**Kick-off: remote-controlled flash card robot**

Our customer is an educational toy brand that sells through two retail chains. Children of 4 to 6 put a picture card in the robot's chest; it speaks the word or obeys the command, lights its face and drives. The chains renegotiate every year and the brand may move assembly between plants, so any hand line with screwdrivers, soldering irons and small presses must be able to build it, without wet glue or welding. Plan for 100,000 sets a year: robot, remote and 72 cards.

**Cards.** The deck exists: 54 x 86 x 0.5 mm, corners R3, printed on both sides. On each face a 36 mm square picture, centred 34 mm above the foot, must show. The lowest 12 mm of both faces is free for our use. The robot must tell all 144 faces apart. Pushing a card home with 3 N must not tip it.

**Size and mass.** The robot stays within 170 mm wide, 140 mm deep and 210 mm high in every pose, and the remote within 140 x 60 mm in plan. Together, with cells, they weigh at most 600 g.

**Driving.** 0.15 to 0.25 m/s on hard floors with edges up to 2 mm, turning on the spot both ways. Children will shove it along and hold its wheels; the drive must survive.

**Posing.** The child turns the head at least 20 degrees each way and swings each arm through at least 80 degrees. Both stay where they are left.

**Power.** 1.25 hours of mixed play per charge, at an average of 1.6 W, charged through USB-C. The remote takes AAA or AA cells.

**Safety.** EN 71-1 and EN 62115. The remote's cell door must need a tool, and its screw must stay with the door. No gap beside a driven wheel may admit a 5 mm rod.

---

**What the brief asks of the mechanics**

The robot should weigh about 445 g, or 4.4 N. The hardest driving case is the 2 mm edge, the hardest abuse case a shove with the wheels pressed to the floor. The card reader hangs in front of the wheels, so tipping matters as much as drive force.

**1. Turning on the spot: two motors, back to back**

One motor with a ratchet that steers in reverse turns one way only. Two motors, one per wheel, turn both ways. The idlers then slide sideways, which takes about 1.25 x 0.3 x 45 = 17 N mm of the wheels' 2.9 x 49 = 142.

A size 130 motor doesn't fit across a pod beside its gears. Body, tail and shaft reach take 25 + 2.3 + 9.4 = 36.7 mm, and the pod is 27.5 mm wide inside. So the motors lie across the base between the pods, with 1.8 mm between their tail shafts.

**2. Speed: four gear stages**

A motor at 8,000 rpm on a 36 mm tyre needs about 77:1. Two stages of 8.8:1 would need a wheel of 106 teeth, 53 mm across at module 0.5, as high as the whole pod. Four stages fit: 34/10 x (34/12)³ = 77.3. The three middle gears are one part, used six times.

- Speed: 8,000 / 77.3 = 103 rpm, or 0.19 m/s.
- Edge: the two 13 mm idlers carry about 1.25 N. Lifting them over 2 mm takes 1.25 x tan 46° = 1.3 N. The wheels give 2 x 0.026 N m / 0.018 m = 2.9 N. The driven wheels themselves then need 3.15 x 18 x sin 27° = 26 mN m of their 52. The tyres need a friction of 1.3 / 3.15 = 0.41 for the first climb and tan 27° = 0.51 for the second.

**3. Shoves: a clutch in each wheel**

Three acetal leaves in the wheel ride in 12 notches on the output gear's drum. They should slip at 0.09 N m, twice the 0.045 N m that the motor gives at its current limit. So a held wheel stalls the motor at 0.43 A, with 0.43² x 4.1 ohm = 0.76 W of heat. At slip the last mesh carries 0.09 / 0.0085 = 10.6 N. With a form factor of 0.3, the tooth sees 10.6 / (2.4 x 0.5 x 0.3) = 29 MPa, about half of acetal's yield.

**4. Standing up: a short wheelbase with a heel**

The pod screws leave only 45 mm between axle and idlers. A runner under each heel lands after 10 degrees of backward tilt, or 12 once the tyres have stretched to 37 mm on their rims, before the estimated balance point near 15. Runner and belly skid clear the floor by 3 mm.

The weight acts about 32 mm behind the idlers, which gives 4.4 x 32 = 141 N mm. A push along the leaning card acts 29 mm ahead of them: 3 x 29 = 87 N mm. Cell and speaker sit in a backpack, where their mass balances the reader.

**5. Telling 144 faces apart: bars at the card's foot**

One radio tag per card can't say which face is in front. Printed bars can. 144 faces need eight bits; a check bit and a presence mark make ten. Ten reflex sensors at 4.8 mm pitch span 43.2 mm of the 54 mm card.

They read the card's rear face from 1 mm behind the surface of its bed, each in its own black cell. The reader leans back 11 degrees, so the card lies on the bed, and two ribs leave its foot 0.2 mm of play. The channel is 55 mm wide. The window shows 40 x 40 mm.

**6. Posing without motors**

*Arms.* An acetal leaf clicks into a toothed wheel every 10 degrees. Lifted over a tooth it presses with about 3.8 N, so it holds 3.8 x 0.9 x 8.5 mm = 29 mN m before friction. An 18 g arm at 40 mm needs 7. A gap in the wheel and a rib in the torso end the travel after 96 degrees.

*Head.* It turns about a vertical axis, so friction is enough. A foam pad, squeezed from 3 to 2 mm, rubs on the neck's flange. A lug stops the head at 27 degrees each way. The neck is hollow for the face lead.

One yoke, held by two screws, closes the inner bearings of neck and both shoulders and carries the leaves and the pad.

**7. Shells, face and collar**

The visible shells are ABS, mostly with 2 mm walls. The torso, head and reader split front from back, and the base splits on the centre plane so that each half takes its motor from outside. The visor and the lit collar are polycarbonate, for light. Black ABS mask and baffle keep the light of each half eye apart. Tyres are TPE, and the keypad is silicone with a carbon pill under each of 19 keys.

**8. Supply and leads**

A 3.7 V, 600 mAh lithium polymer cell holds 2.2 Wh. The slide switch cuts the supply and allows charging only when off. The supply, motor, speaker, reader and face leads meet at the main board. The supply has a larger plug that enters no other socket. The arms carry no wires.

The remote's waist is 28.8 mm wide inside. Two AA cells need 29 mm, so it takes two AAA.

**Making**

- Injection moulding for all rigid plastic pieces and the tyres. At 100,000 sets the moulds are well used. It asks for even walls, draft, coved corners, and edges that lean 3.5 degrees where mould halves shut on each other.
- Acetal for gears, gear cases, wheels, idlers and detents, which rub or flex.
- Pressing for the keypad, over its pills.
- Steel-rule dies for foam pads, diffuser and cards.
- Bought: motors, pins, cell, speaker, connectors, screws. Of 63 screws, 58 are the same 2.3 x 8 mm thread-forming type.

**Assembly and service**

1. Stack visor, mask, diffuser, baffle and face board in the head front; add ears and neck; close the head.
2. Close each arm round its dome and hand; screw on the detent wheel.
3. Press on the pinions. Load each base half with motor, gear case, pins, gears and cover.
4. Build the reader; screw it and the collar to the torso front.
5. Close the base round the torso's foot and the belly skid; add wheels, idlers and pod shells.
6. Fit the main board and plugs, lay in head and arms, and fix them with the yoke.
7. Plug in and screw on the back, then the backpack lid.
8. Build the remote.

For service, the lid opens to the speaker and the cell behind it. The torso's back comes off with its leads in loops.

**Check against the brief**

| Target | Verdict |
|---|---|
| Hand line, no wet glue or welding | Met: screws, press fits, solder and self-adhesive pads |
| 36 mm picture visible | Met: 40 mm window, centred 33.8 mm above the card's foot |
| 144 faces | Met: 256 codes; reading to be tested on printed cards |
| 3 N card push | Met by calculation: tips near 5 N |
| 170 x 140 x 210 mm | Met: about 147 over the cuffs, 119 from raised hands to backpack, 189 to the ear tips |
| Remote 140 x 60 mm | Met: 122 x 49 |
| 600 g | Met on an estimate of 500 g; to be weighed |
| 0.15 to 0.25 m/s, turning both ways | Both ways met. 0.19 at 3.7 V, about 0.16 at 3.3 V and 0.23 at 4.2 V; full-cell speed to be measured, and capped in the motor driver if too high |
| 2 mm edges | Clearance (3 mm) and force (2.9 N against 1.3 N) met by calculation; grip of 0.51 not shown, and a softer TPE is needed if the tyres slip |
| Shoves and held wheels | To be tested: clutch torque, leaf life and heat of a stalled motor, which the controller must cut off |
| Head 20 degrees each way, staying put | Range met: 27; pad friction to be tested |
| Arm 80 degrees, staying put | Met: 96 degrees, 29 against 7 mN m |
| 1.25 h at 1.6 W | Met by calculation with a new cell: 2.2 / 1.6 = 1.4 h. Missed once a tenth of its capacity is gone; lasting 1.25 h takes a larger cell |
| USB-C | Met: receptacle in the torso's back, charging at 0.3 A |
| AAA or AA cells in the remote | Met: two AAA |
| Cell door | Met: captive cross-recessed screw, 2.5 mm thread behind a 2.1 mm hole |
| 5 mm rod at driven wheels | Met: under 2 mm round the tyre |
| EN 71-1, EN 62115 | To be tested, drops above all |

Weak spots I accept:

- About 10 N straight down on the reader's rim tips the robot onto its face. The idlers already stand as far forward as the pod screws let them.
- Driving without pause draws about 0.7 A and empties the cell in 0.6 / 0.7 = 0.86 h.
- The wheels have no encoders. Programmed moves are timed, so their length varies with floor and charge.

design.py (build123d, millimetres) builds the pieces and their assembly, and ends with product, the parts list, where each made piece names the folder of its shop programs. Its other words: bodies: what moves as one, the first standing still; joins: how the copies of a body hold; joints: a tree, each at 0 in the pose drawn; flexible: thin and springy; stops: copies that meet at the end of a range; couples: gears, screws, belts and cables; rolls: how it runs on the floor; cables: drawn only; order: each copy with the way it comes from, and how far; show: about six seconds of the product at work; along: threaded on before the wire is fixed; beside: lies by the product; bends: pressed aside as the other moves; yearly: how many are made in a year; spec: the ratings, loads, sizes and flows of such a product; turn: leaves its place by turning; drives: what moves each axis; tools: tool points with their payload. Part 1 of 4:

FILE: design.py
"""Remote-controlled flash card robot, with its remote and one card."""

import math
from functools import cache

from build123d import *


# Mouldings. A corner of an outline is (x, y) or (x, y, radius); each moulding draws along its own Z.
WALL = 2
RIB = 1.2
DRAFT = 1
FINE_DRAFT = 0.6
SHUT_OFF = 3.5  # the lean of an opening's edge, where the mould's halves shut on each other
COVE, FINE_COVE = 1, 0.7  # inside corners of walls, and of thin walls
PLAY = 0.15
LIP_HEIGHT = 1.2

# Stations for 2.3 mm thread-forming screws
SCREW_D, SCREW_HEAD_D = 2.3, 4.4
BOSS_D, PILOT_D, CLEAR_D = 4.8, 1.9, 2.6
WELL_D, WELL_FLOOR = 4.8, 1.6

# Base and pods. Outlines are (y, z); Z runs outward from the robot's centre plane.
BASE_TOP = 57.2
POD_INNER, POD_TONGUE, POD_SEAM, POD_OUTER = 26, 35, 39, 57.5
POD_WEB = POD_INNER + WALL
POD_BOTTOM, POD_FRONT, POD_EDGE = 4, -51.5, 3
SLOPE_TOP, SLOPE_FOOT = (-26.5, BASE_TOP), (POD_FRONT, 37)
POD_OUTLINE = [(POD_FRONT, POD_BOTTOM, 10), (41, POD_BOTTOM, 19), (37.5, 42, 8), (24.5, BASE_TOP, 7), (*SLOPE_TOP, 10), (*SLOPE_FOOT, 10)]
POD_SCREWS = [(-31, 47.4), (-42.8, 12.2), (30.8, 38.5), (31.7, 13.1)]
POD_GROOVE = [(-40.2, 40.2), (-27, 51.4), (16.6, 51.4), (23.6, 45), (25.4, 37.6), (-42.4, 37.6), (-46.6, 34), (-46.6, 23)]
POD_PANEL = [(-6, 39.8), (16.2, 39.8), (10, 48), (-6, 48)]
GROOVE_WIDTH, GROOVE_DEPTH = 1, 0.4
HUB_RELIEF = [(-38.5, 32, 4), (-44.5, 24.5, 4), (-37.5, 11, 4), (-34.5, 7.2, 3.5), (-15, 7.2, 3.5), (-11, 22.5, 5), (14, 23, 1.6), (14, 32, 1.6)]
HUB_CAP = [(-33.5, 28, 2.5), (-38.5, 21.5, 2.5), (-32.5, 11, 2.5), (-19, 11, 2.5), (-15, 19, 2.5), (-21, 28, 2.5)]
HUB_HEIGHT, HUB_BEVEL, HUB_RIM, HUB_SINK, HUB_CAP_HEIGHT, HUB_CAP_BEVEL = 4, 0.9, 1, 1.2, 1.6, 2.6
BELLY_FLOOR = 22
BELLY_OUTLINE = [(-38, BELLY_FLOOR, 5), (35, BELLY_FLOOR, 8), (35, 43, 8), (23, BASE_TOP, 7), (*SLOPE_TOP, 10), (*SLOPE_FOOT, 10),
    (POD_FRONT, 30.5, 2.6)]
BELLY_ROOM = [*BELLY_OUTLINE[:-2], (*SLOPE_FOOT, 9), (*BELLY_OUTLINE[-1][:2], 3.5)]  # its nose is round enough for the cove
BASE_SCREWS, BASE_SCREW_Z = [(-37, 36), (20, 47), (25, 31)], -6
SKID_D, SKID_Y, SKID_BOTTOM, SKID_FLANGE = 34, -11.5, 3, 1.5
FOOT_NECK, FOOT_FLANGE = (14.8, 11.8), (18, 14.5)  # half width and depth of the foot under the torso's front
HEEL, HEEL_WIDTH = [(19, 5.2), (31, 2.4, 4), (34.6, 11), (30, 7.4), (25, 5.2)], 3  # a runner that lands at 10 degrees of tilt back

# Drive: a pinion of 10 teeth and three of 12, each on a wheel of 34, turn 8,000 rpm into 103 rpm and 0.19 m/s
MODULE, MOTOR_TEETH, PINION_TEETH, WHEEL_TEETH, TOOTH_SHIFT, BACKLASH = 0.5, 10, 12, 34, 0.3, 0.08
GEAR_BEARINGS = (165, 172, 100, 20)  # from the axle, shaft by shaft, to the motor
GEAR_FACE, PINION_FACE, GEAR_STEP, GEAR_BOTTOM = 2, 3, 2.6, 31.7
MOTOR_PINION_FACE, OUTPUT_FACE, OUTPUT_HUB = 4.5, 2.4, 3.5
OUTPUT_HUB_D = 4.5  # the last cluster's teeth run past it
PIN_D, PIN_LENGTH = 2, 14
AXLE_D, AXLE_LENGTH, AXLE_Y, AXLE_FOOT = 2.5, 28, 9.8, 27.5  # it stands still, held at both ends
TYRE_D, TYRE_WIDTH, TYRE_GRIP, TREAD_RIBS, RIM_D, RIM_RIBS, WHEEL_Z, WHEEL_ROOM = 36, 7, 0.7, 24, 30, 12, 45.4, 1.2
WHEEL_WIDTH, WHEEL_WEB = TYRE_WIDTH + 0.9, 1.6
TYRE_ROOM_D = 38  # the tyre grows on its rim, so the side of the heel's screw well is hollowed
GUARD_WIDTH = 26  # a tongue of the base's floor reaches out to the tyre and keeps fingers from the wheel
IDLER_D, IDLER_WIDTH, IDLER_Y = 13, 6, -35.3
CASE_R, CASE_WALL, CASE_FLOOR, CASE_RIM, CASE_EAR = 10.7, 1.3, 1.5, 42.5, 13.5
MOTOR_D, MOTOR_FLATS, MOTOR_LENGTH, MOTOR_NOSE, MOTOR_TAIL = 20.1, 15.1, 25, (6.15, 1.7), (9.9, 2.3)  # size 130
MOTOR_FACE, MOTOR_SHAFT = 29.5, (2, 9.4, 38)  # the shaft's diameter, reach and length: the two tail stubs stand 1.8 apart
MOTOR_TAG_X, MOTOR_TAG_Y, MOTOR_TAG_LENGTH, CAPACITOR = 4, 6.3, 1.5, (2.4, 3.8)

# Slip clutch: three leaves in each wheel ride over the notches of a drum at 0.09 N m, twice what the motor gives
DRUM_D, DRUM_WALL, NOTCHES, NOTCH_DEPTH, NOTCH_FLANK = 12, 2, 12, 0.85, 40
PAWLS, PAWL_LENGTH, PAWL_THICK, PAWL_WIDTH, PAWL_GAP, PAWL_SLOT = 3, 9.8, 1.1, 6.8, 0.4, 1.2

# Torso. Outlines are (x, z), side profiles (depth, z); Z runs forward from the seam.
TORSO_BOTTOM, TORSO_TOP = BASE_TOP, 120
TORSO_HALF, WAIST_HALF, TORSO_EDGE, TORSO_TAPER = 37, 27.5, 8, 3
CHEST_DEPTH = 25
BACK_DEPTH = 22
CHEST_PROFILE = [(CHEST_DEPTH, TORSO_BOTTOM + 0.44), (CHEST_DEPTH, TORSO_TOP - 0.65, 18)]
BACK_PROFILE = [(BACK_DEPTH, TORSO_BOTTOM + 0.38), (BACK_DEPTH, TORSO_TOP - 0.58, 9)]
RIDGE_HALF, RIDGE_HEIGHT, RIDGE_BEVEL = 25, 3.8, (4, 1.2)
TORSO_SCREWS = [(21, 112.5), (-21, 112.5), (20, 65), (-20, 65)]
COLLAR_BOTTOM, COLLAR_SCREWS, COLLAR_BOSS_Z = 100, [(15, 105.5), (-15, 105.5)], 17
SHOULDER_X, SHOULDER_Z, SHOULDER_PAD_D, SHOULDER_LINE_X = 38, 105, 22.6, 28.7

# Shoulder detent
JOURNAL_D, DETENT_R, DETENT_DEPTH, DETENT_PITCH, DETENT_GAP_R = 11, 8.5, 0.7, 10, 6.3
DETENT_Z, DETENT_FACE, DETENT_KEY, DETENT_KEY_END, ARM_STOP = -4.2, 3.6, 6.2, -4.6, 2.8
ARM_SWING, ARM_MIDDLE = 48, 39  # each way from a forearm lifted by ARM_MIDDLE: clear of pod and head
LEAF_DEPTH, LEAF_THICK, LEAF_WIDTH, LEAF_PRELOAD = 9.3, 1.5, 5, 0.35
LEAF_PEG_X, LEAF_SCREW_X, LEAF_NOSE_X = 11, 15.5, (30.5, 33.7)

# Yoke: it shuts the inner bearings of neck and shoulders, and carries their leaves and pad
YOKE_THICK, YOKE_BAR, YOKE_SCREWS, YOKE_BOX = 1.6, (101, 107.7), [(27.3, 114.6), (-27.3, 114.6)], (16.5, 16)  # the box's half width and depth
SADDLE_X, SADDLE_HALF, SPIGOT_D = (28, 30), 6, 7.2

# Neck
NECK_D = 27.5
NECK_JOURNAL_D, NECK_BORE_D, NECK_FLANGE_D, NECK_LUG, NECK_STOP = 20, 16, 24.6, (15.4, 2.5), 3  # the lug's reach and half width
NECK_SWING = 27  # each way: the head stays behind the card's path
BULKHEAD_Z, NECK_FLANGE_Z, NECK_PAD = (111.7, 113.7), (108, 111.5), (10, 3.6, 3)  # the foam pad is squeezed by a third

# Backpack
PACK_SEAM, PACK_BACK, PACK_STRAIGHT, PACK_TAPER = 45, 54, 7, 7
PACK_HALF, PACK_TOP, PACK_STEP = 31, 122.5, 96.5
PACK_BOTTOM = 73
PACK_SCREWS, LID_SCREWS = [(13.5, 95), (-13.5, 95)], [(23.5, 106), (-23.5, 106)]
CELL, CELL_Z, CELL_PAD, CELL_RIBS, CELL_RIB_HEIGHT = (35, 25, 8), 101.5, (34, 23, 2), (-8.4, -2.8, 2.8, 8.4), 2.2
SPEAKER_D, SPEAKER_HEIGHT, SPEAKER_Z, SPEAKER_SCREW_X, GRILLE_PITCH = 28, 5, 96, 21.2, 4.2
SPEAKER_MAGNET_D = 14
SPEAKER_PAD, SPEAKER_CLAMP_Z = (12, 7, 3), SPEAKER_HEIGHT + 2  # the foam is squeezed by a third
CELL_POSTS, CELL_PLAY = [(12, 112), (-12, 112), (15.3, 90.2), (-15.3, 90.2)], 0.8  # the cell has room to swell
PACK_LEAD_HOLE = (4, 82.5, 87.5)  # half width, bottom, top

# Reader. X across, Y up its face, Z out of its face.
READER_AT, READER_LEAN = (0, -61.6, 51), 11
READER_HALF, READER_TOP, READER_BROW, READER_BOTTOM, READER_BELLY, READER_CORNER = 34, 64, 61.5, -12.5, 2.6, 11
READER_SEAM, READER_DEPTH, READER_TOE, READER_EDGE = 13, 22, 31.5, 7
WINDOW_Y, WINDOW_OUTER, WINDOW_INNER, WINDOW_BEVEL = 30.5, (48, 49, 7), (40, 40, 3), 4.4
CARD, CARD_CORNER, CARD_FOOT = (54, 86, 0.5), 3, -3.3
SLOT_HALF, SLOT_LIP, SLOT_CORNER, CARD_GAP, CARD_BED = 27.5, -2.5, 2.5, 1.1, -6.7
CARD_GUIDE_X, CARD_GUIDE_GAP = 14.4, 0.7  # two ribs keep the card's foot on the sensors
MIC_AT, MIC_HOLE_D = (20, -7), 1
MIC, MIC_GRIP = (5, 3), 0.3
READER_SCREWS = [(30, 3), (-30, 3), (30, 50), (-30, 50)]
READER_POSTS, READER_DUCT, DUCT = [(13, 42), (-13, 42)], (0, 23), (11.6, 5.6)  # the duct passes a JST ZHR-6 plug
BED_THICK, BED_RELIEF, BED_POSTS = 1.8, 0.85, [(23, 24), (-23, 24), (23, 54), (-23, 54)]
SENSORS, SENSOR_PITCH, SENSOR_Y, SENSOR_CELL, SENSOR_HEIGHT, SENSOR_GAP = 10, 4.8, 1.8, (3.6, 5.8), 1.5, 1  # ITR8307

# Head. X across, Y up, Z forward from its seam.
CHIN_Z, HEAD_RISE, HEAD_TURN, HEAD_TILT = 128, 27.5, -26.5, 8
HEAD_HALF, HEAD_LEAN, HEAD_TOP, HEAD_BOTTOM, HEAD_CORNER, HEAD_CROWN = 37.4, 1.2, 24.4, -27.2, 11.5, 2.6
HEAD_FRONT, HEAD_EDGE = 24, (5.8, 10)
HEAD_REAR = 24
HEAD_SCREWS, FACE_SCREWS = [(8.5, 19.5), (-8.5, 19.5), (23.5, -22.6), (-23.5, -22.6)], [(0, 17.6), (14, -22.3), (-14, -22.3)]
VISOR_HALF = [(0, -19, 120), (30, -15.8, 5.5), (30, 14.3, 0.5), (25.6, 18.6, 0.5), (13.2, 18.6, 0.5), (8.4, 14, 0.5)]
VISOR_FLANGE, VISOR_CROWN = 1.1, 0.8
MASK_THICK, DIFFUSER_THICK, BAFFLE_HEIGHT, MASK_PEGS = 1.2, 0.5, 7, [(24.5, -9), (-24.5, -9)]
DIFFUSER_OUTLINE = [(-29.2, -16.3, 5), (29.2, -16.3, 5), (29.2, 11, 5), (-29.2, 11, 5)]
EYE_X, EYE_Y, DOT_PITCH, DOT_D = 13.2, -0.2, 1.95, 1.55
EYE_DOTS = ["..####..", ".#.####.", "#...####", "#...####", "##.#####", "########", ".######.", "..####.."]
SMILE_Y, SMILE_R, SMILE_WIDTH, SMILE_ARC = -10.7, 3.9, 1.2, 150
EAR_THICK, EAR_DISC, EAR_DOME_D, EAR_DOME_HEIGHT = 3, (20.6, 1.4), 19, 3
EAR_OUTLINE = [(-11.5, -13, 10), (12.5, -13, 10), (12.5, 6.5, 3), (8.5, 11, 3), (-3.5, 34, 2.2), (-9.5, 34, 2.2), (-12, 8, 20)]
EAR_PANEL = [(-8.5, -3, 2), (8.5, -3, 2), (7, 10, 2), (-1.5, 26.5, 1.5), (-7.5, 26.5, 1.5)]
EAR_KEY = (9.4, 4.4)

# Arm. X along the forearm from the cuff, Y up the upper arm, Z outward.
ARM_LIFT = {"right": 27, "left": 37}
ARM_TOE, ARM_SPLAY, ARM_WALL = 5, 21.5, 1.6
FOREARM, UPPER_ARM, ARM_OFFSET, UPPER_ARM_R = 37.4, 25.4, 5.3, (8.4, 6.6)
DOME_R, DOME_SINK = 10.5, 1
FOREARM_ROWS = [(0, 17.6, 1.2), (-0.6, 18.5, 1.2), (-2, 18.9, 1.2), (-5, 18.6, 1.2), (-10, 17.4, 1.1), (-17, 15.6, 0.9), (-24, 13.9, 0.6),
    (-31, 12.2, 0.4), (-37, 10.8, 0.2), (-41.5, 9.3, 0.1), (-45, 6.8, 0), (-47, 3.7, 0), (-47.6, 1.2, 0)]  # x, mean radius, lobe
CUFF_ROWS, CUFF_STEP = [*FOREARM_ROWS[:4], (-10, 17.6, 1.1), (-14, 16.8, 1)], (-14.8, 15.8, 1)
CUFF_SCREW = (-10, -2)
LUG_SCREW, LUG_SEAT, LUG = (-FOREARM, 11), 2.3, (9.6, 6.8, 22.5, 2.2)  # the lug's width, tip, root and thickness
LUG_PAD, LUG_RIB = (13.5, 24.5, 3.3), (14.6, 16.6)  # from, to and height of the thick root; the ribs that grip it
HAND_R, HAND_LOBE, HAND_PLATE, HAND_FLANGE = 16.3, 1.2, 4, (17, -2.15, -3.35)
HAND_GATE_FLAT = 17.6  # on the flange, so that the gate's vestige stays clear of the cuff
PALM_D, PALM_RECESS_D, PALM_HEIGHT, PALM_RAMP_R = 17.5, 13.4, 10.5, 13
FINGER_CIRCLE, FINGER_D, FINGER_TIP_D, FINGER_KNUCKLE, FINGER_LENGTH = 11.8, 8.2, 6, 11.5, 18

# Boards, each about its own origin with its parts on +Z
BOARD, THIN_BOARD, BOARD_HOLE_D, CORE_PITCH = 1.6, 1.2, 2.7, 1.5
MAIN_BOARD, MAIN_BOARD_DEPTH, MAIN_BOARD_Z, MAIN_HOLES = (52, 33), 11.6, 90, [(22.5, -2), (-22.5, -2)]
MAIN_SOCKETS = {"left motor": (-20, -12.5, "PH"), "power": (-11, -11.7, "XH"), "reader": (2.5, -12.8, "ZH"), "right motor": (20, -12.5, "PH"),
    "face": (0, 12.8, "ZH"), "speaker": (-20, 4.5, "PH")}  # x, y, JST series: the supply's larger plug enters no other socket
COLLAR_LAMPS = [(9, 13.3), (-9, 13.3)]
POWER_BOARD, POWER_BOARD_DEPTH, POWER_BOARD_Z, POWER_HOLES = (31, 19), 15, 70.5, [(12, 6), (-12, 6)]
CHARGE_LAMP_AT = (1, -5)
USB_AT, SWITCH_AT, CELL_SOCKET_AT, POWER_PADS, SWITCH_TRAVEL = (-7, -5), (7.5, -5), (-4.5, 6), [(3, 6.5), (6, 6.5)], 2
READER_BOARD_Z = CARD_BED - SENSOR_GAP - SENSOR_HEIGHT - THIN_BOARD
READER_BOARD, READER_HOLES, READER_PADS, MIC_PADS = (26, -2.5, 19), [(22, 12), (-22, 12)], (0, 16.5), [(17, 8), (14.2, 8)]
FACE_BOARD_HALF, FACE_SOCKET_AT, TOUCH_PAD = [(8.5, -24, 1), (10.5, -25.6, 1), (19, -25.6, 1), (19, -19, 1), (24, -15, 1), (24, 12, 1), (4.5, 12, 1),
    (4.5, 21.3, 1)], (0, -19.5), (0, 9)

# Remote. X along it from the nose, Z up from its seam.
REMOTE_AT, REMOTE_TURN = (193, -2), -115  # on the floor beside the robot
REMOTE_HALF = [(-59.5, 4.4), (-61.5, 5.8), (-52, 18.5, 4), (-25.5, 24.8, 6), (-6, 16.4, 8), (16, 16.6, 20), (32, 19.3, 20), (57.2, 13), (57.2, 10),
    (55.3, 9.2), (55.3, 7), (59.7, 6.2), (61.2, 0, 14)]
REMOTE_ROOM_HALF = [(-57.6, 6.8, 1), (-50.8, 16.8, 2), (-25.7, 22.7, 4), (-6.4, 14.4, 10), (16.2, 14.6, 22), (32, 17.2, 18), (53.4, 11.9, 1),
    (53.4, 5.2, 1), (58.6, 4, 1)]
REMOTE_DECK_HALF = [(-58, 3.6), (-44, 18.2, 3), (-25.5, 20.4, 3), (-12.5, 16, 3), (-6, 14.9, 5), (27, 15, 5), (54, 7.6), (54, 4.8), (59, 4.2)]
REMOTE_SHOULDER, REMOTE_DECK, REMOTE_CEILING, KEY_TOP, KEYPAD_THICK = 7.6, 8.6, 6, 10.4, 1.2
REMOTE_DEPTH, REMOTE_KEEL = 15, 9
KEY_PLAY, KEY_CONE, KEY_LEDGE, KEY_TRAVEL, PILL = 0.25, 1, 0.15, 1.1, (3, 0.5)  # the 45 degree web snaps through at 1.7 N
KEY_WEB, KEY_WEB_LENGTH = 0.5, 14  # the thinnest web that fills is too stiff all round a key, so windows leave this much of it
KEYPAD_HALF = [(-49.2, 15.6, 2), (-44, 17.7, 2), (-25.5, 20.6, 2), (-9, 15, 2), (36, 15, 2)]
KEYPAD_POSTS, KEYPAD_ROOM = [(-47, 5), (-33.5, 17.8), (-11.5, 5), (33.5, 6)], (-12, 24, 15.3)
PAD_X, PAD_KEY_D = -31.7, 9.8
PAD_KEY = [(8.3, -6.7, 1.2), (16, 0, 2.5), (8.3, 6.7, 1.2)]
SIDE_KEY = [(-7, 6.7, 1.2), (7, 6.7, 1.2), (0, 13.7, 2.5)]
EDGE_KEYS = [[(-47.8, 9.6, 1.2), (-44, 6.6, 1.2), (-33.5, 15.2, 1), (-43, 16.2, 2)], [(-31, 16, 1), (-20.2, 7.2, 1.2), (-16.6, 13.2, 2), (-28.8, 18, 1)],
             [(-7.2, 5.8, 1.5), (2.4, 8.2, 1.5), (2.4, 12.4, 1.5), (-6.6, 14, 1.5)],
                 [(4.4, 8.4, 1.5), (14, 5.8, 1.5), (13.6, 14, 1.5), (4.4, 13.4, 1.5)], [(15.6, 8.8, 1.5), (25.6, 5.6, 1.5), (24.8, 14, 1.5), (15.6, 13, 1.5)]]
MIDDLE_KEYS = [[(-9.6, 0, 3), (2.6, -7.6, 2.6), (2.6, 7.6, 2.6)], [(4.6, -7.6, 2.6), (16.6, 0, 3), (4.6, 7.6, 2.6)],
    [(15.8, -7.6, 2.6), (27.8, 0, 3), (15.8, 7.6, 2.6)], [(27.6, -7.6, 1.2), (35, 0, 2.5), (27.6, 7.6, 1.2)]]
REMOTE_GROOVES = [[(-43, 19.5), (-25.5, 22.2), (-13, 17.6)], [(23, 16), (31.5, 16), (33.3, 17.5)]]
REMOTE_POCKETS = [[(-58.6, 7, 0.4), (-55.8, 7, 0.4), (-48, 15.8, 0.4), (-51.8, 15.4, 0.4)],
    [(33.6, 14.6, 0.4), (46.6, 12.2, 0.4), (47, 13.8, 0.4), (34.8, 16.5, 0.4)]]
REMOTE_DECK_GROOVES = [[(-12.7, 15), (-12.7, 6)], [(42, 7.2), (45, 4), (57, 2.6)], [(33.5, 6.5), (37, 0)]]
REMOTE_DECK_POCKETS = [(-14, -11.4, -6.5, 6.5, 1), (45, 53, -0.5, 0.5, 0.4)]
REMOTE_SCREWS = [(-52.5, 7.5), (-52.5, -7.5), (49.5, 8), (49.5, -8)]
DOOR_NOSE, DOOR_TONGUE, DOOR_SCREW_AT, DOOR_WELL_D, DOOR_HOLE_D = -17, (8, 2.5, 1.4), (46, 0), 5.4, 2.1
DOOR_THREAD_D, DOOR_SCREW_LENGTH, DOOR_SCREW_HEAD, DOOR_SCREW_WAIST, DOOR_NUT = 2.5, 8, (5, 2.1), (1.8, 5), (5, 2)  # M2.5
BAY, BAY_ROOF, DOOR_THICK, AAA, AAA_Y = (-10, 40.5, 11.2), -1.5, 1.6, (10.3, 44.3), 5.4
REMOTE_BOARD_HALF = [(-55, 3.2, 0.6), (KEYPAD_HALF[0][0], 3.2, 0.6), *KEYPAD_HALF]
REMOTE_POSTS, REMOTE_PEGS = [(-41, 9.5), (-41, -9.5), (-22, 16), (-22, -16), (10, 8), (10, -8)], [(-15, 10), (31.5, -10)]


# ---------------------------------------------------------------- forms
def slope(degrees):
    return math.tan(math.radians(degrees))


def polar(radius, degrees, centre=(0, 0)):
    return centre[0] + radius * math.cos(math.radians(degrees)), centre[1] + radius * math.sin(math.radians(degrees))


def rect(x0, x1, y0, y1, radius=0):
    return [(x0, y0, radius), (x1, y0, radius), (x1, y1, radius), (x0, y1, radius)]


def centred(width, height, at=(0, 0), radius=0):
    return rect(at[0] - width / 2, at[0] + width / 2, at[1] - height / 2, at[1] + height / 2, radius)


def both_sides(half):
    """An outline that is symmetric about Y, from its half at +X."""
    return [*half, *((-c[0], *c[1:]) for c in reversed(half) if c[0])]


def flipped(corners):
    return [(c[0], -c[1], *c[2:]) for c in reversed(corners)]


def both_edges(half):
    """An outline that is symmetric about X, from its half at +Y."""
    return [*half, *(c for c in flipped(half) if c[1])]


def outline(corners, z=0, inset=0):
    """A closed wire of lines and arcs at height z, moved inward by inset."""
    points = [Vector(c[0], c[1], z) for c in corners]
    ways = [(b - a).normalized() for a, b in zip(points, points[1:] + points[:1])]
    hand = math.copysign(1, sum(a.cross(b).Z for a, b in zip(points, points[1:] + points[:1])))
    runs = []
    for corner, point, before, after in zip(corners, points, ways[-1:] + ways, ways):
        point = point + Vector(0, 0, hand).cross(before + after) * (inset / (1 + before.dot(after)))
        if len(corner) < 3 or not corner[2]:
            runs.append([point])
            continue
        turn = math.atan2(before.cross(after).Z, before.dot(after))
        radius = max(corner[2] - inset * math.copysign(1, turn * hand), 0.3)
        reach, sag = radius * math.tan(abs(turn) / 2), radius * (1 / math.cos(turn / 2) - 1)
        runs.append([point - before * reach, point + (after - before).normalized() * sag, point + after * reach])
    edges = []
    for run, following in zip(runs, runs[1:] + runs[:1]):
        edges += [Edge.make_three_point_arc(*run)] if len(run) > 1 else []
        edges.append(Edge.make_line(run[-1], following[0]))
    return Wire(edges)


def stepped(corners, levels):
    """An outline drawn through levels of (z, inset)."""
    return Solid.make_loft([outline(corners, z, inset) for z, inset in levels], ruled=True)


def prism(corners, z0, z1, inset=0, draft=FINE_DRAFT):
    """An outline drawn from z0 to z1, narrowing by the draft."""
    if not draft:
        return Solid.extrude(Face(outline(corners, z0, inset)), (0, 0, z1 - z0))
    return stepped(corners, [(z0, inset), (z1, inset + abs(z1 - z0) * slope(draft))])


def plate(corners, z0, z1, inset=0):
    return prism(corners, z0, z1, inset, 0)


def block(x0, x1, y0, y1, z0, z1):
    return plate(rect(x0, x1, y0, y1), z0, z1)


def rib(corners, z0, z1):
    """A drafted rib from its root z0 to its tip z1, where it has that outline."""
    return prism(corners, z0, z1, -abs(z1 - z0) * slope(FINE_DRAFT))


def strip(a, b, width):
    side = Vector(a[1] - b[1], b[0] - a[0]).normalized() * (width / 2)
    return [(p[0] + k * side.X, p[1] + k * side.Y) for p, k in ((a, 1), (a, -1), (b, -1), (b, 1))]


def groove(path, top, width=GROOVE_WIDTH):
    """A panel line along a path, in the face at height top."""
    ways = [(Vector(b) - Vector(a)).normalized() for a, b in zip(path, path[1:])]
    sides = [Vector(0, 0, 1).cross(a + b) * (width / 2 / (1 + a.dot(b))) for a, b in zip(ways[:1] + ways, ways + ways[-1:])]
    left, right = ([(p[0] + k * s.X, p[1] + k * s.Y) for p, s in zip(path, sides)] for k in (1, -1))
    return plate(left + right[::-1], top - GROOVE_DEPTH, top + 0.5)


def tub(corners, z0, z1, edge, inset=0, draft=DRAFT):
    """A drafted body from its rim z0 to its floor z1, whose edge is rounded; with inset, the room inside."""
    z1 -= math.copysign(inset, z1 - z0)
    return rounded_at(prism(corners, z0, z1, inset, draft), z1, edge - inset)


def rounded_at(body, z, radius):
    return body.fillet(radius, body.edges().filter_by_position(Axis.Z, z - 0.01, z + 0.01))


def floor_at(part, point):
    """The face of a moulding at that point, whose edges are the roots of the walls that stand on it."""
    return min(part.faces().filter_by_position(Axis.Z, point[2] - 0.01, point[2] + 0.01), key=lambda face: face.distance_to(point))


def footed(floor, wall, z, radius):
    """A wall that stands on a floor at height z, with a cove round its root."""
    body = (floor + wall).solid()
    return body.fillet(radius, [edge for face in body.faces().filter_by_position(Axis.Z, z - 0.01, z + 0.01) for wire in face.inner_wires() for edge in wire.edges()])


def pillow(corners, depth, edge, inset=0):
    """Like a tub, with a long flowing edge: (across, deep)."""
    way, across, deep = math.copysign(1, depth), edge[0] - inset, edge[1] - inset
    straight = abs(depth) - edge[1]
    lean = straight * slope(1.5 * DRAFT)
    levels = [(straight * k / 5, lean * k / 5) for k in range(5)]
    levels += [(straight + deep * math.sin(t), lean + across * (1 - math.cos(t)) + 0.25 * math.sin(t)) for t in map(math.radians, (0, 16, 32, 48, 62, 75, 86))]
    levels[-1] = (abs(depth) - inset, levels[-1][1])
    return Solid.make_loft([outline(corners, way * z, inset + step) for z, step in levels])


def peg(at, d, z0, z1, draft=FINE_DRAFT):
    """A round boss or core pin from its root z0 to its tip z1, where it is d across."""
    plane = Plane((*at, z0), x_dir=(1, 0, 0), z_dir=(0, 0, z1 - z0))
    if not draft:
        return Solid.make_cylinder(d / 2, abs(z1 - z0), plane)
    return Solid.make_cone(d / 2 + abs(z1 - z0) * slope(draft), d / 2, abs(z1 - z0), plane)


def rod(at, d, z0, z1):
    return peg(at, d, z0, z1, 0)


def turned(profile, at=(0, 0)):
    """A profile of (radius, z) revolved about Z."""
    return Pos(*at) * Solid.revolve(Face(Plane.XZ * outline(profile)), 360, Axis.Z)


def ball(radius, at=(0, 0, 0)):
    return Pos(*at) * Solid.make_sphere(radius)


def with_flats(d, flats, z0, z1, at=(0, 0), draft=FINE_DRAFT):
    """A peg with two flats that face Y."""
    return peg(at, d, z0, z1, draft) & prism(centred(2 * d, flats, at), z0, z1, -abs(z1 - z0) * slope(draft), draft)


def lobed(radius, lobe, z):
    """The rounded triangle of cuff and hand, its point toward -Y."""
    points = []
    for t in (math.radians(15 * k) for k in range(24)):
        out, along = radius + lobe * math.sin(3 * t), 3 * lobe * math.cos(3 * t)
        points.append((out * math.cos(t) - along * math.sin(t), out * math.sin(t) + along * math.cos(t), z))
    return Wire([Edge.make_spline(points, periodic=True, parameters=list(range(25)))])


def lobed_body(*levels):
    return Solid.make_loft([lobed(radius, HAND_LOBE, z) for radius, z in levels], ruled=True)


def within(body, features):
    """Ribs and bosses, trimmed to stay under the skin."""
    return [solid for feature in features for solid in (feature & body).solids()]


def lip(corners, z, way):
    """The inner half of a wall, carried past the seam at z."""
    return plate(corners, z - way * 0.5, z + way * LIP_HEIGHT, WALL / 2 + 0.05) - plate(corners, z - way, z + way * 2, WALL - 0.03)


def rebate(corners, z, way):
    return plate(corners, z - way, z + way * (LIP_HEIGHT + 0.1), WALL / 2 - 0.05) - plate(corners, z - way * 2, z + way * 2, WALL + 0.13)


def bore(at, mouth, bottom, d, taper=0.02):
    """A cored hole with a lead-in, d across at its mouth; its radius falls by taper."""
    lead = math.copysign(0.3, bottom - mouth)
    return turned([(0, mouth), (d / 2 + 0.3, mouth), (d / 2, mouth + lead), (d / 2 - taper, bottom), (0, bottom)], at)


def pilot(at, mouth, bottom):
    """For a thread-forming screw."""
    return bore(at, mouth, bottom, PILOT_D, abs(mouth - bottom) * slope(FINE_DRAFT))


def ties(corners, inset, places, z0, z1, width):
    """Webs from screw bosses to the nearest wall."""
    rim = outline(corners, 0, inset)
    return [rib(strip(at, tuple(rim.closest_points(Vertex(*at, 0))[0]), width), z0, z1) for at in places]


def well_tube(at, root, end):
    return peg(at, WELL_D + 2 * RIB, root, end)


def well(at, mouth, end):
    """The counterbore and hole for a screw that leaves its moulding at end."""
    way = math.copysign(1, mouth - end)
    seat = end + way * WELL_FLOOR
    return turned([(0, end - way * 2), (CLEAR_D / 2, end - way * 2), (CLEAR_D / 2, seat), (WELL_D / 2, seat),
        (WELL_D / 2 + abs(mouth - seat) * slope(FINE_DRAFT), mouth), (0, mouth)], at)


def teeth(count, shift, z0, z1, addendum=1.2):
    """Involute spur teeth, the first on +X."""
    pitch = MODULE * count / 2
    base, root = pitch * math.cos(math.radians(20)), pitch + MODULE * (shift - 1.25)
    tip = pitch + MODULE * min(1 + shift, addendum)
    involute = lambda r: math.tan(math.acos(base / r)) - math.acos(base / r)
    half = lambda r: math.degrees((MODULE * (math.pi / 2 + 2 * shift * slope(20)) - BACKLASH / 2) / (2 * pitch) + involute(pitch) - involute(max(r, base)))
    edges = []
    for middle in (360 * k / count for k in range(count)):
        rise, fall = ([polar(r, middle + side * half(r)) for r in (root, base, (base + tip) / 2, tip)] for side in (-1, 1))
        edges += [Edge.make_line(*rise[:2]), Edge.make_three_point_arc(*rise[1:]), Edge.make_line(rise[3], fall[3]),
            Edge.make_three_point_arc(*fall[:0:-1]), Edge.make_line(fall[1], fall[0])]
        edges.append(Edge.make_line(fall[0], polar(root, middle + 360 / count - half(root))))
    return Solid.extrude(Pos(0, 0, z0) * Face(Wire(edges)), (0, 0, z1 - z0))


def mirrored(make):
    """The other hand of a piece."""
    with BuildPart() as part:
        add(make())
        mirror(about=Plane.XY, mode=Mode.REPLACE)
    return part.part


# ---------------------------------------------------------------- frames and places
SIDES = {"left": 1, "right": -1}
SIDEWAYS = Plane.YZ.location
FORWARD = Plane.XZ.location
OVER = Rot(0, 180, 0)
UPRIGHT = Rot(-90, 0, 0)  # turns Z onto Y
READER = Pos(READER_AT) * Rot(90 - READER_LEAN, 0, 0)
NECK = Rot(0, 0, HEAD_TURN) * Rot(0, 0, 90) * Rot(90, 0, 0)  # X backward, Y up, Z to the left
HEAD = Rot(0, 0, HEAD_TURN) * Pos(0, 0, CHIN_Z) * Rot(90 - HEAD_TILT, 0, 0) * Pos(0, HEAD_RISE)
HAND_ON_ARM = Rot(0, 90, 0)
REMOTE = Pos(*REMOTE_AT, REMOTE_DEPTH) * Rot(0, 0, REMOTE_TURN)
MAIN = Plane((0, -MAIN_BOARD_DEPTH, MAIN_BOARD_Z), x_dir=(-1, 0, 0), z_dir=(0, 1, 0)).location
POWER = FORWARD * Pos(0, POWER_BOARD_Z, -POWER_BOARD_DEPTH)


def arm_on_dome(out=1):
    return Pos(0, 0, out * ARM_OFFSET) * Rot(0, -out * ARM_TOE, 0) * Rot(-out * ARM_SPLAY, 0, 0) * Pos(FOREARM, -UPPER_ARM, 0)


def shoulder_frame(side):
    return Pos(SIDES[side] * (SHOULDER_X + 0.2), 0, SHOULDER_Z) * Rot(-ARM_LIFT[side], 0, 0) * Plane((0, 0, 0), x_dir=(0, -1, 0), z_dir=(-1, 0, 0)).location


def detent_frame(side):
    """Z outward, X through the middle of the wheel's gap."""
    return shoulder_frame(side) * Rot(0, 0, -ARM_MIDDLE) * Rot(90 + 90 * SIDES[side], 0, 0)


def arm_frame(side):
    return shoulder_frame(side) * arm_on_dome(-SIDES[side])


def ear_frame(side):
    return Rot(0, 0, SIDES[side] * HEAD_LEAN) * Pos(SIDES[side] * (HEAD_HALF + 0.05), 0) * Rot(0, -90, 0)


def outward(side, at, z, turn=0):
    """On a shaft of the base, with Z pointing away from the centre plane."""
    return SIDEWAYS * Pos(*at, SIDES[side] * z) * Rot(0, 0, turn) * Rot(0, 90 - 90 * SIDES[side], 0)


AXLE_AT, IDLER_AT = (AXLE_Y, TYRE_D / 2), (IDLER_Y, IDLER_D / 2)
PINIONS = [MOTOR_TEETH, PINION_TEETH, PINION_TEETH, PINION_TEETH]
SHAFTS = [AXLE_AT]  # motor, three clusters, axle
for bearing, count in zip(GEAR_BEARINGS, reversed(PINIONS)):
    SHAFTS.insert(0, polar(MODULE * (count + WHEEL_TEETH) / 2, bearing, SHAFTS[0]))
MOTOR_AT = SHAFTS[0]
GEAR_LEVELS = [GEAR_BOTTOM + k * GEAR_STEP for k in range(4)]
GEAR_TURNS = [0]  # each wheel has a gap where the pinion before it has a tooth
for bearing, count in zip(reversed(GEAR_BEARINGS), PINIONS):
    GEAR_TURNS.append(bearing + 180 / WHEEL_TEETH - (GEAR_TURNS[-1] - bearing - 180) * count / WHEEL_TEETH)
POD_STATIONS = [(at, POD_SEAM + (IDLER_WIDTH + 1.2 if at[0] < IDLER_Y else 0)) for at in POD_SCREWS]  # the toe's slim boss reaches past the idler
CASE_EARS = [(SHAFTS[k], polar(CASE_EAR, angle, SHAFTS[k])) for k, angle in ((0, 35), (2, 248))]
FINGERS = [polar(FINGER_CIRCLE, angle) for angle in (30, 150, 270)]


# ---------------------------------------------------------------- base and pods
@cache
def pod_body(inset=0):
    return tub(POD_OUTLINE, POD_SEAM, POD_OUTER, POD_EDGE, inset, FINE_DRAFT)


@cache
def inner_pod_body(inset=0):
    return tub(POD_OUTLINE, POD_SEAM, POD_INNER, POD_EDGE, inset, FINE_DRAFT)


def pod_tongue(grow=0, flare=0):
    """On the front slope the pod shell reaches in to the reader. Grown, it is the base's notch, whose outer side leans out by flare."""
    top, foot = Vector(SLOPE_TOP), Vector(SLOPE_FOOT)
    down = (foot - top).normalized()
    tip, root, sections = POD_TONGUE - grow, POD_SEAM + 0.4, []
    for z in (root, tip):
        ends, out = (z - POD_SEAM) * slope(SHUT_OFF) + grow, (z - tip) * slope(flare)
        inward = Vector(0, 0, 1).cross(down) * (WALL / 2 - grow - out / 2)
        width = WALL + 4 * grow + out - 0.02 - 2 * (root - z) * slope(FINE_DRAFT)
        sections.append(outline(strip(tuple(top + down * (3.8 - ends) + inward), tuple(foot - down * (5 - ends) + inward), width), z))
    return Solid.make_loft(sections, ruled=True)


def wheel_openings():
    """In the pod's floor, for the tyre and the idler."""
    below = block(-60, 60, -5, POD_BOTTOM + 4.5, 30, 60)
    return [peg(AXLE_AT, TYRE_D + 2 * WHEEL_ROOM, POD_SEAM - 2, WHEEL_Z + TYRE_WIDTH + 1.9, SHUT_OFF) & below,
        peg(IDLER_AT, IDLER_D + 2 * WHEEL_ROOM, POD_SEAM - 2, POD_SEAM + IDLER_WIDTH + 0.7, SHUT_OFF) & below]


def under_hub(grow=0):
    return stepped(HUB_RELIEF, [(POD_OUTER - WALL - 0.2, 1.6 - grow), (POD_OUTER + HUB_HEIGHT - HUB_SINK - WALL + grow, 2.6 - grow)])


@cache
def make_pod_shell_left():
    hub_top, idler_end, axle_end = POD_OUTER + HUB_HEIGHT, POD_SEAM + IDLER_WIDTH + 0.7, WHEEL_Z + WHEEL_WIDTH + 0.2
    hub_floor, cap_top = hub_top - HUB_SINK, hub_top + HUB_CAP_HEIGHT
    with BuildPart() as part:
        add([pod_body(), stepped(HUB_RELIEF, [(POD_OUTER - 0.2, -0.1), (hub_top, HUB_BEVEL)])])
        add(stepped(HUB_RELIEF, [(hub_top + 0.1, HUB_BEVEL + HUB_RIM), (hub_floor, HUB_BEVEL + HUB_RIM + 0.5)]), mode=Mode.SUBTRACT)
        add(stepped(HUB_CAP, [(hub_floor - 0.2, -0.2), (cap_top, HUB_CAP_BEVEL)]))
        add([pod_body(WALL), under_hub(), stepped(HUB_CAP, [(hub_floor - WALL - 0.2, 0.8), (cap_top - WALL, HUB_CAP_BEVEL + 0.8)])], mode=Mode.SUBTRACT)
        add([lip(POD_OUTLINE, POD_SEAM, -1), pod_tongue()])
        add(wheel_openings(), mode=Mode.SUBTRACT)
        stations = [shape for at, end in POD_STATIONS for shape in (well_tube(at, POD_OUTER, end), *ties(POD_OUTLINE, WALL / 2, [at], POD_OUTER, end, 3))]
        add(within(pod_body(WALL / 2), [*stations, peg(IDLER_AT, BOSS_D, POD_OUTER, idler_end), peg(AXLE_AT, AXLE_D + 3, POD_OUTER, axle_end)]))
        add([well(at, hub_top, end) for at, end in POD_STATIONS], mode=Mode.SUBTRACT)
        add(peg(AXLE_AT, TYRE_ROOM_D, POD_SEAM - 2, WHEEL_Z + WHEEL_WIDTH), mode=Mode.SUBTRACT)
        add([bore(IDLER_AT, idler_end, POD_SEAM + PIN_LENGTH - 3.8, PIN_D + 0.1),
             bore(AXLE_AT, axle_end, AXLE_FOOT + AXLE_LENGTH + 0.2, AXLE_D + 0.1)], mode=Mode.SUBTRACT)
        add([groove(POD_GROOVE, POD_OUTER), plate(POD_PANEL, POD_OUTER - GROOVE_DEPTH, POD_OUTER + 1)], mode=Mode.SUBTRACT)
    return part.part


def make_pod_shell_right():
    return mirrored(make_pod_shell_left)


def motor_pocket(grow=0):
    """The motor drops in tail first, and the gear case traps it."""
    mouth = POD_WEB - 1 if grow else MOTOR_FACE + 1
    return with_flats(MOTOR_D + 0.2 + 2 * grow, MOTOR_FLATS + 0.2 + 2 * grow, mouth, MOTOR_FACE - MOTOR_LENGTH - 0.1 - grow, MOTOR_AT)


@cache
def base_half():
    skid_top = BELLY_FLOOR + WALL + 0.35 + SKID_FLANGE + PLAY
    plug_window = rect(MOTOR_AT[0] - 6, MOTOR_AT[0] + 6, MOTOR_AT[1] - 5.4, MOTOR_AT[1] + MOTOR_FLATS / 2 + 0.05, 1.5)
    belly = prism(BELLY_OUTLINE, POD_INNER + POD_EDGE, 0, 0.13, 0.55)
    underside = block(-48, 35.6, BELLY_FLOOR - WALL, BELLY_FLOOR + 5, POD_INNER - WALL, POD_INNER + 1)
    guard = rect(AXLE_Y - GUARD_WIDTH / 2, AXLE_Y + GUARD_WIDTH / 2, 0, POD_BOTTOM + WALL)
    with BuildPart() as part:
        add([inner_pod_body(), belly, prism(HEEL, POD_SEAM, POD_SEAM - HEEL_WIDTH)])
        add(footed(block(-60, 60, 0, 70, POD_INNER, POD_INNER + POD_EDGE + 1), belly, POD_INNER, COVE) & underside)
        add([inner_pod_body(WALL), prism(BELLY_ROOM, 0, POD_INNER, WALL + 0.05, 0.55)], mode=Mode.SUBTRACT)
        add(motor_pocket(1.4))
        fillet(floor_at(part, (*BASE_SCREWS[0], POD_INNER)).edges(), COVE)
        add(within(inner_pod_body(WALL / 2), [peg(IDLER_AT, BOSS_D, POD_INNER, POD_SEAM), *ties(POD_OUTLINE, WALL / 2, POD_SCREWS, POD_INNER, POD_SEAM, 3)]))
        add([peg(at, BOSS_D, POD_WEB - 0.5, end) for at, end in POD_STATIONS] + [peg(at, BOSS_D, POD_WEB - 1, CASE_RIM - CASE_FLOOR) for _, at in CASE_EARS])
        add([rib(centred(RIB, 4, (SKID_Y + x, skid_top + 2)), POD_INNER + 1, 2) for x in (-13, 13)])
        add([with_flats(MOTOR_D + 3.4, MOTOR_FLATS + 3.4, POD_WEB - 0.5, MOTOR_FACE, MOTOR_AT), peg(AXLE_AT, AXLE_D + 3, POD_WEB - 0.5, MOTOR_FACE),
             *(peg(at, 3.6, POD_WEB - 0.5, MOTOR_FACE) for at in SHAFTS[1:4])])
        add([motor_pocket(), plate(plug_window, 0, 5)], mode=Mode.SUBTRACT)
        foot_hole = prism(centred(FOOT_NECK[1] + 0.6, 9, (-FOOT_NECK[1] / 2, BASE_TOP)), -1, FOOT_NECK[0] + PLAY)
        skid_hole = Pos(SKID_Y, 0) * UPRIGHT * rod((0, 0), SKID_D + 0.4, BELLY_FLOOR - 2, BELLY_FLOOR + WALL + 1)
        seam = rebate(POD_OUTLINE, POD_SEAM, -1) - [rod(IDLER_AT, IDLER_D, POD_SEAM - 3, POD_SEAM + 3), plate(guard, POD_SEAM - 3, POD_SEAM + 3)]
        add([foot_hole, skid_hole, seam, pod_tongue(0.1)], mode=Mode.SUBTRACT)
        add(prism(guard, POD_SEAM, WHEEL_Z - WHEEL_ROOM) & pod_body())
        add([*(pilot(at, end, POD_WEB + 0.5) for at, end in POD_STATIONS), *(pilot(at, CASE_RIM - CASE_FLOOR, POD_WEB + 0.5) for _, at in CASE_EARS),
             bore(IDLER_AT, POD_SEAM, POD_SEAM - 4, PIN_D + 0.1), bore(AXLE_AT, MOTOR_FACE, AXLE_FOOT, AXLE_D + 0.1)], mode=Mode.SUBTRACT)
    return part.part


def make_base_left():
    with BuildPart() as part:
        add(base_half())
        add([well_tube(at, POD_INNER + 1, BASE_SCREW_Z) for at in BASE_SCREWS])
        add([well(at, POD_WEB + 0.01, BASE_SCREW_Z) for at in BASE_SCREWS], mode=Mode.SUBTRACT)
    return part.part


def make_base_right():
    with BuildPart() as part:
        add(mirrored(base_half))
        add([peg(at, BOSS_D, -POD_INNER - 1, BASE_SCREW_Z) for at in BASE_SCREWS])
        add([pilot(at, BASE_SCREW_Z, -POD_INNER + 2) for at in BASE_SCREWS], mode=Mode.SUBTRACT)
    return part.part


def make_belly_skid():
    radius, seat = SKID_D / 2, BELLY_FLOOR + WALL + 0.35
    with BuildPart() as part:
        add(turned([(0, SKID_BOTTOM), (radius - 0.4, SKID_BOTTOM, 4), (radius, seat), (radius + 1.8, seat), (radius + 1.8, seat + SKID_FLANGE),
                    (radius - WALL, seat + SKID_FLANGE), (radius - WALL - 0.4, SKID_BOTTOM + WALL, 2), (0, SKID_BOTTOM + WALL)]))
    return part.part


# ---------------------------------------------------------------- drive
CASE_OUTLINE = [(*SHAFTS[k], 0.01) for k in (0, 1, 2, 4)]


def case_body(inset=0):
    floor = MOTOR_FACE + CASE_FLOOR * inset / CASE_WALL
    return rounded_at(prism(CASE_OUTLINE, CASE_RIM, floor, inset - CASE_R), floor, CASE_WALL + FINE_COVE - inset)

def case_ears(z0, z1):
    return [shape for shaft, at in CASE_EARS for shape in (rod(at, 5.6, z0, z1),
        plate(strip(polar(CASE_R - 1, math.degrees(math.atan2(at[1] - shaft[1], at[0] - shaft[0])), shaft), at, 5.5), z0, z1))]


@cache
def make_gear_case_left():
    floor = MOTOR_FACE + CASE_FLOOR
    tops = [level - 0.2 for level in GEAR_LEVELS[:3]] + [GEAR_LEVELS[3] - OUTPUT_HUB - 0.2]
    with BuildPart() as part:
        add([case_body(), *case_ears(CASE_RIM - CASE_FLOOR, CASE_RIM)])
        add(case_body(CASE_WALL), mode=Mode.SUBTRACT)
        pins = list(zip(SHAFTS[1:], tops, (PIN_D, PIN_D, PIN_D, AXLE_D)))
        add([peg(at, d + 2 * RIB, floor - 0.5, top) for at, top, d in pins])
        add([bore(at, top, MOTOR_FACE - 0.5, d + 0.2, 0.07) for at, top, d in pins], mode=Mode.SUBTRACT)
        add([rod(MOTOR_AT, MOTOR_NOSE[0] + PLAY, MOTOR_FACE - 1, floor + 1), *(rod(at, CLEAR_D, floor, CASE_RIM + 1) for _, at in CASE_EARS)], mode=Mode.SUBTRACT)
    return part.part


def make_gear_case_right():
    return mirrored(make_gear_case_left)


@cache
def make_gear_cover_left():
    top = CASE_RIM + CASE_FLOOR
    ends = [level + GEAR_FACE + PINION_FACE + 0.2 for level in GEAR_LEVELS[:3]]
    with BuildPart() as part:
        add([plate(CASE_OUTLINE, CASE_RIM, top, -CASE_R), *case_ears(CASE_RIM, top)])
        add([*(peg(at, 4.4, CASE_RIM + 0.5, end) for at, end in zip(SHAFTS[1:4], ends)), peg(AXLE_AT, DRUM_D + 3, CASE_RIM + 0.5, ends[-1])])
        add([rod(at, 4.4, CASE_RIM + 0.5, top + 0.7) for at in SHAFTS[1:4]])
        add([bore(at, end, MOTOR_FACE + PIN_LENGTH + 0.2, PIN_D + 0.1) for at, end in zip(SHAFTS[1:4], ends)], mode=Mode.SUBTRACT)
        add([bore(AXLE_AT, ends[-1], top + 1, DRUM_D + 0.8), *(rod(at, CLEAR_D, CASE_RIM - 1, top + 1) for _, at in CASE_EARS)], mode=Mode.SUBTRACT)
    return part.part


def make_gear_cover_right():
    return mirrored(make_gear_cover_left)


def make_motor_pinion():
    """Pressed on the loose motor until the shaft bottoms; its tips pass the gear case's motor hole."""
    depth = MOTOR_FACE + MOTOR_SHAFT[1] - GEAR_BOTTOM + 0.2
    with BuildPart() as part:
        add([teeth(MOTOR_TEETH, TOOTH_SHIFT, 0, MOTOR_PINION_FACE, 1.1), peg((0, 0), 3.9, MOTOR_PINION_FACE, depth + 1)])
        add(bore((0, 0), 0, depth, MOTOR_SHAFT[0] - 0.02), mode=Mode.SUBTRACT)
    return part.part


def make_cluster_gear():
    with BuildPart() as part:
        add([teeth(WHEEL_TEETH, -TOOTH_SHIFT, 0, GEAR_FACE), teeth(PINION_TEETH, TOOTH_SHIFT, GEAR_FACE, GEAR_FACE + PINION_FACE)])
        add(bore((0, 0), 0, 6, PIN_D + 0.14), mode=Mode.SUBTRACT)
    return part.part


def notch(grow=0, tip=0):
    """A vee in the drum, on +X."""
    root, mouth = DRUM_D / 2 - NOTCH_DEPTH + grow, DRUM_D / 2 + PAWL_GAP + 0.2
    half = (mouth - root) / slope(NOTCH_FLANK)
    return [(root, 0, tip), (mouth, -half), (mouth, half)]


def make_output_gear():
    """It runs on the axle, and its notched drum reaches through the cover into the wheel."""
    drum = DRUM_D / 2
    collar, end = (WHEEL_Z + z - GEAR_LEVELS[3] for z in (-0.6, WHEEL_WIDTH - WHEEL_WEB - 0.4))
    with BuildPart() as part:
        add([teeth(WHEEL_TEETH, -TOOTH_SHIFT, 0, OUTPUT_FACE), peg((0, 0), OUTPUT_HUB_D, 1, -OUTPUT_HUB)])
        add([peg((0, 0), DRUM_D + 0.2, OUTPUT_FACE, collar), turned([(0, collar), (drum, collar), (drum, end - 0.8), (drum - 0.8, end), (0, end)])])
        add([Rot(0, 0, 360 * k / NOTCHES) * plate(notch(), collar, end + 1) for k in range(NOTCHES)], mode=Mode.SUBTRACT)
        add([bore((0, 0), end, OUTPUT_FACE, DRUM_D - 2 * DRUM_WALL, 0.1), bore((0, 0), -OUTPUT_HUB, OUTPUT_FACE + 1, AXLE_D + 0.2)], mode=Mode.SUBTRACT)
    return part.part


def make_wheel():
    """Ribs round the rim bite into the tyre. Each leaf stands free in a window of the web, its nose at ease in a notch."""
    rim, top, web = RIM_D / 2, WHEEL_WIDTH, WHEEL_WIDTH - WHEEL_WEB
    hub_end, inner = GEAR_LEVELS[3] + OUTPUT_FACE + 0.2 - WHEEL_Z, DRUM_D / 2 + PAWL_GAP
    outer, foot = inner + PAWL_THICK, top - PAWL_WIDTH
    window = rect(DRUM_D / 2 - NOTCH_DEPTH - PAWL_SLOT + 0.2, outer + PAWL_SLOT, -PAWL_LENGTH, 1.8 + PAWL_SLOT, 0.5)
    root = rib([(inner - 1, -PAWL_LENGTH - 0.1), (inner - 1, -12.8), (outer + 2.2, -10.4), (outer + 2.2, -PAWL_LENGTH - 0.1)], web + 0.5, foot)
    leaf = [plate(rect(inner, outer, -PAWL_LENGTH - 0.5, 1.8), foot, top), plate(notch(0.03, 0.5), foot, top), root]
    turns = [Rot(0, 0, 360 * k / PAWLS) for k in range(PAWLS)]
    with BuildPart() as part:
        add(turned([(0, hub_end), (2.7, hub_end), (2.85, web), (rim - 1.6, web), (rim - 1.45, 0), (rim - 0.35, 0), (rim - 0.04, 0.4),
             (rim + 0.04, TYRE_WIDTH), (rim + 1, TYRE_WIDTH), (rim + 1, top), (0, top)]))
        add([turn * plate(window, web - 1, top + 1) for turn in turns], mode=Mode.SUBTRACT)
        add([turn * shape for turn in turns for shape in leaf])
        add([peg(polar(rim - 0.3, 360 * k / RIM_RIBS + 15), 1.2, TYRE_WIDTH + 0.3, 1) for k in range(RIM_RIBS)])
        add(bore((0, 0), hub_end, top + 1, AXLE_D + 0.2), mode=Mode.SUBTRACT)
    return part.part


def make_tyre():
    with BuildPart() as part:
        with BuildSketch():
            Circle(TYRE_D / 2)
            Circle((RIM_D - TYRE_GRIP) / 2, mode=Mode.SUBTRACT)
            with PolarLocations(TYRE_D / 2, TREAD_RIBS):
                Circle(0.6, mode=Mode.SUBTRACT)
        extrude(amount=TYRE_WIDTH)
    return part.part


def make_idler():
    rim = IDLER_D / 2
    with BuildPart() as part:
        add(turned([(0, 0), (2.4, 0), (2.5, IDLER_WIDTH - 1.8), (rim - 1.8, IDLER_WIDTH - 1.8), (rim - 1.7, 0.2), (rim, 0.2),
             (rim - 0.06, IDLER_WIDTH, 0.8), (0, IDLER_WIDTH)]))
        add(bore((0, 0), 0, IDLER_WIDTH + 1, PIN_D + 0.2), mode=Mode.SUBTRACT)
    return part.part


def make_motor():
    with BuildPart() as part:
        add(with_flats(MOTOR_D, MOTOR_FLATS, 0, -MOTOR_LENGTH, draft=0))
        add([rod((0, 0), MOTOR_NOSE[0], 0, MOTOR_NOSE[1]), rod((0, 0), MOTOR_TAIL[0], -MOTOR_LENGTH, -MOTOR_LENGTH - MOTOR_TAIL[1])])
        add([plate(centred(1.6, 0.4, (x, MOTOR_TAG_Y)), -MOTOR_LENGTH, -MOTOR_LENGTH - MOTOR_TAG_LENGTH) for x in (MOTOR_TAG_X, -MOTOR_TAG_X)])
        add(rod((0, 0), MOTOR_SHAFT[0] + 0.06, -MOTOR_SHAFT[2], 3), mode=Mode.SUBTRACT)
    return part.part


def make_motor_shaft():
    with BuildPart() as part:
        add(rod((0, 0), MOTOR_SHAFT[0], MOTOR_SHAFT[1] - MOTOR_SHAFT[2], MOTOR_SHAFT[1]))
    return part.part


def make_motor_capacitor():
    """Its two leads lie across the ends of the motor's tags."""
    d, length = CAPACITOR
    with BuildPart() as part:
        add([turned([(0, -length / 2), (d / 2, -length / 2, 0.8), (d / 2, length / 2, 0.8), (0, length / 2)]),
             rod((0, 0), 0.5, 0.3 - MOTOR_TAG_X, MOTOR_TAG_X - 0.3)])
    return part.part


def make_pin(d, length):
    with BuildPart() as part:
        Cylinder(d / 2, length, align=(Align.CENTER, Align.CENTER, Align.MIN))
        chamfer(part.edges().filter_by(GeomType.CIRCLE), d / 10)
    return part.part


# ---------------------------------------------------------------- torso; way is 1 for the front, -1 for the rear
FLANKS = both_sides([(WAIST_HALF - 2.2, TORSO_BOTTOM - 9), (TORSO_HALF, 95, 60), (TORSO_HALF, TORSO_TOP + 9)])


def side_profile(profile, way, x, inset=0):
    behind = 8
    corners = [(-behind, TORSO_BOTTOM - behind * slope(DRAFT)), *profile, (-behind, TORSO_TOP + behind * slope(1.5 * DRAFT))]
    return Plane((x, 0, 0), x_dir=(0, 0, way), z_dir=(-way, 0, 0)) * outline(corners, 0, inset)


def chest_sweep(way, inset=0):
    return Solid.extrude(Face(side_profile(CHEST_PROFILE if way > 0 else BACK_PROFILE, way, -50, inset)), (100, 0, 0))


@cache
def torso_body(way, inset=0):
    body = (prism(FLANKS, 0, way * 35, inset, TORSO_TAPER) & chest_sweep(way, inset)).solid()
    rims = [e for e in body.edges() if abs(e.center().X) > 20 and abs(e.center().Z) > 0.5 and e.center().Y > TORSO_BOTTOM + 4 and (e.center().Y > 108 or abs(e.center().Z) > 17)]
    return body.fillet(TORSO_EDGE - inset, rims)


def torso_room(way):
    """Behind, where no foot braces the floor, a cove runs round it."""
    room = torso_body(way, WALL)
    return room if way > 0 else room.fillet(COVE, [e for e in room.edges() if e.center().Y < TORSO_BOTTOM + 2 * WALL and e.center().Z < -0.5])


@cache
def ridge_body(way, inset=0):
    """The raised band between the shoulders: the collar in front, part of the torso behind."""
    back = BACK_DEPTH - RIDGE_HEIGHT - 0.3
    profile = CHEST_PROFILE if way > 0 else [(back, TORSO_BOTTOM + 0.3), (back, TORSO_TOP - 0.47, 0.5)]
    crease, fall = RIDGE_HALF - RIDGE_BEVEL[0], RIDGE_BEVEL[1] * 1.5
    rows = [(-crease - 1.5 * RIDGE_BEVEL[0], fall), (-crease, 0), (crease, 0), (crease + 1.5 * RIDGE_BEVEL[0], fall)]
    band = Solid.make_loft([side_profile(profile, way, x, inset + drop - RIDGE_HEIGHT) for x, drop in rows], ruled=True)
    return (band & prism(rect(-RIDGE_HALF, RIDGE_HALF, COLLAR_BOTTOM, TORSO_TOP + 9), 0, way * 35, inset, DRAFT)).solid()


def across_shoulders(shape):
    return [Pos(0, SHOULDER_Z) * Rot(0, turn, 0) * shape for turn in (90, -90)]


def torso_openings(way):
    """For the neck, the two shoulder journals and, in front, the leads through the foot."""
    leads = [prism(centred(2 * (FOOT_NECK[0] - WALL), 12, (0, TORSO_BOTTOM - 1)), -1, FOOT_NECK[1] - WALL, -0.3, SHUT_OFF)] if way > 0 else []
    return [UPRIGHT * rod((0, 0), NECK_D + 2 * PLAY, BULKHEAD_Z[1] + way * 0.4, TORSO_TOP + 9),
        *across_shoulders(rod((0, 0), JOURNAL_D + 0.25, TORSO_HALF - 4, SHOULDER_X + 2)), *leads]


def torso_shelf(way, inset=0):
    """The bulkhead round the neck; behind, it lies over the yoke."""
    levels = BULKHEAD_Z if way > 0 else (BULKHEAD_Z[1] + 0.15, BULKHEAD_Z[1] + 1.85)
    return prism(rect(-TORSO_SCREWS[0][0], TORSO_SCREWS[0][0], *levels), way * 25, 0, inset - 0.1, 0.55)


def shelf_coves():
    """Where the rear shelf stands on the back wall, between the screw tubes."""
    wall, half = WALL + 0.28 - BACK_DEPTH, TORSO_SCREWS[0][0] - RIB
    body = footed(block(-30, 30, SHOULDER_Z, TORSO_TOP, -30, wall), torso_shelf(-1, 0.02), wall, FINE_COVE)
    return body & block(-half, half, BULKHEAD_Z[1] - 0.8, BULKHEAD_Z[1] + 2.8, wall - 0.5, wall + 1)
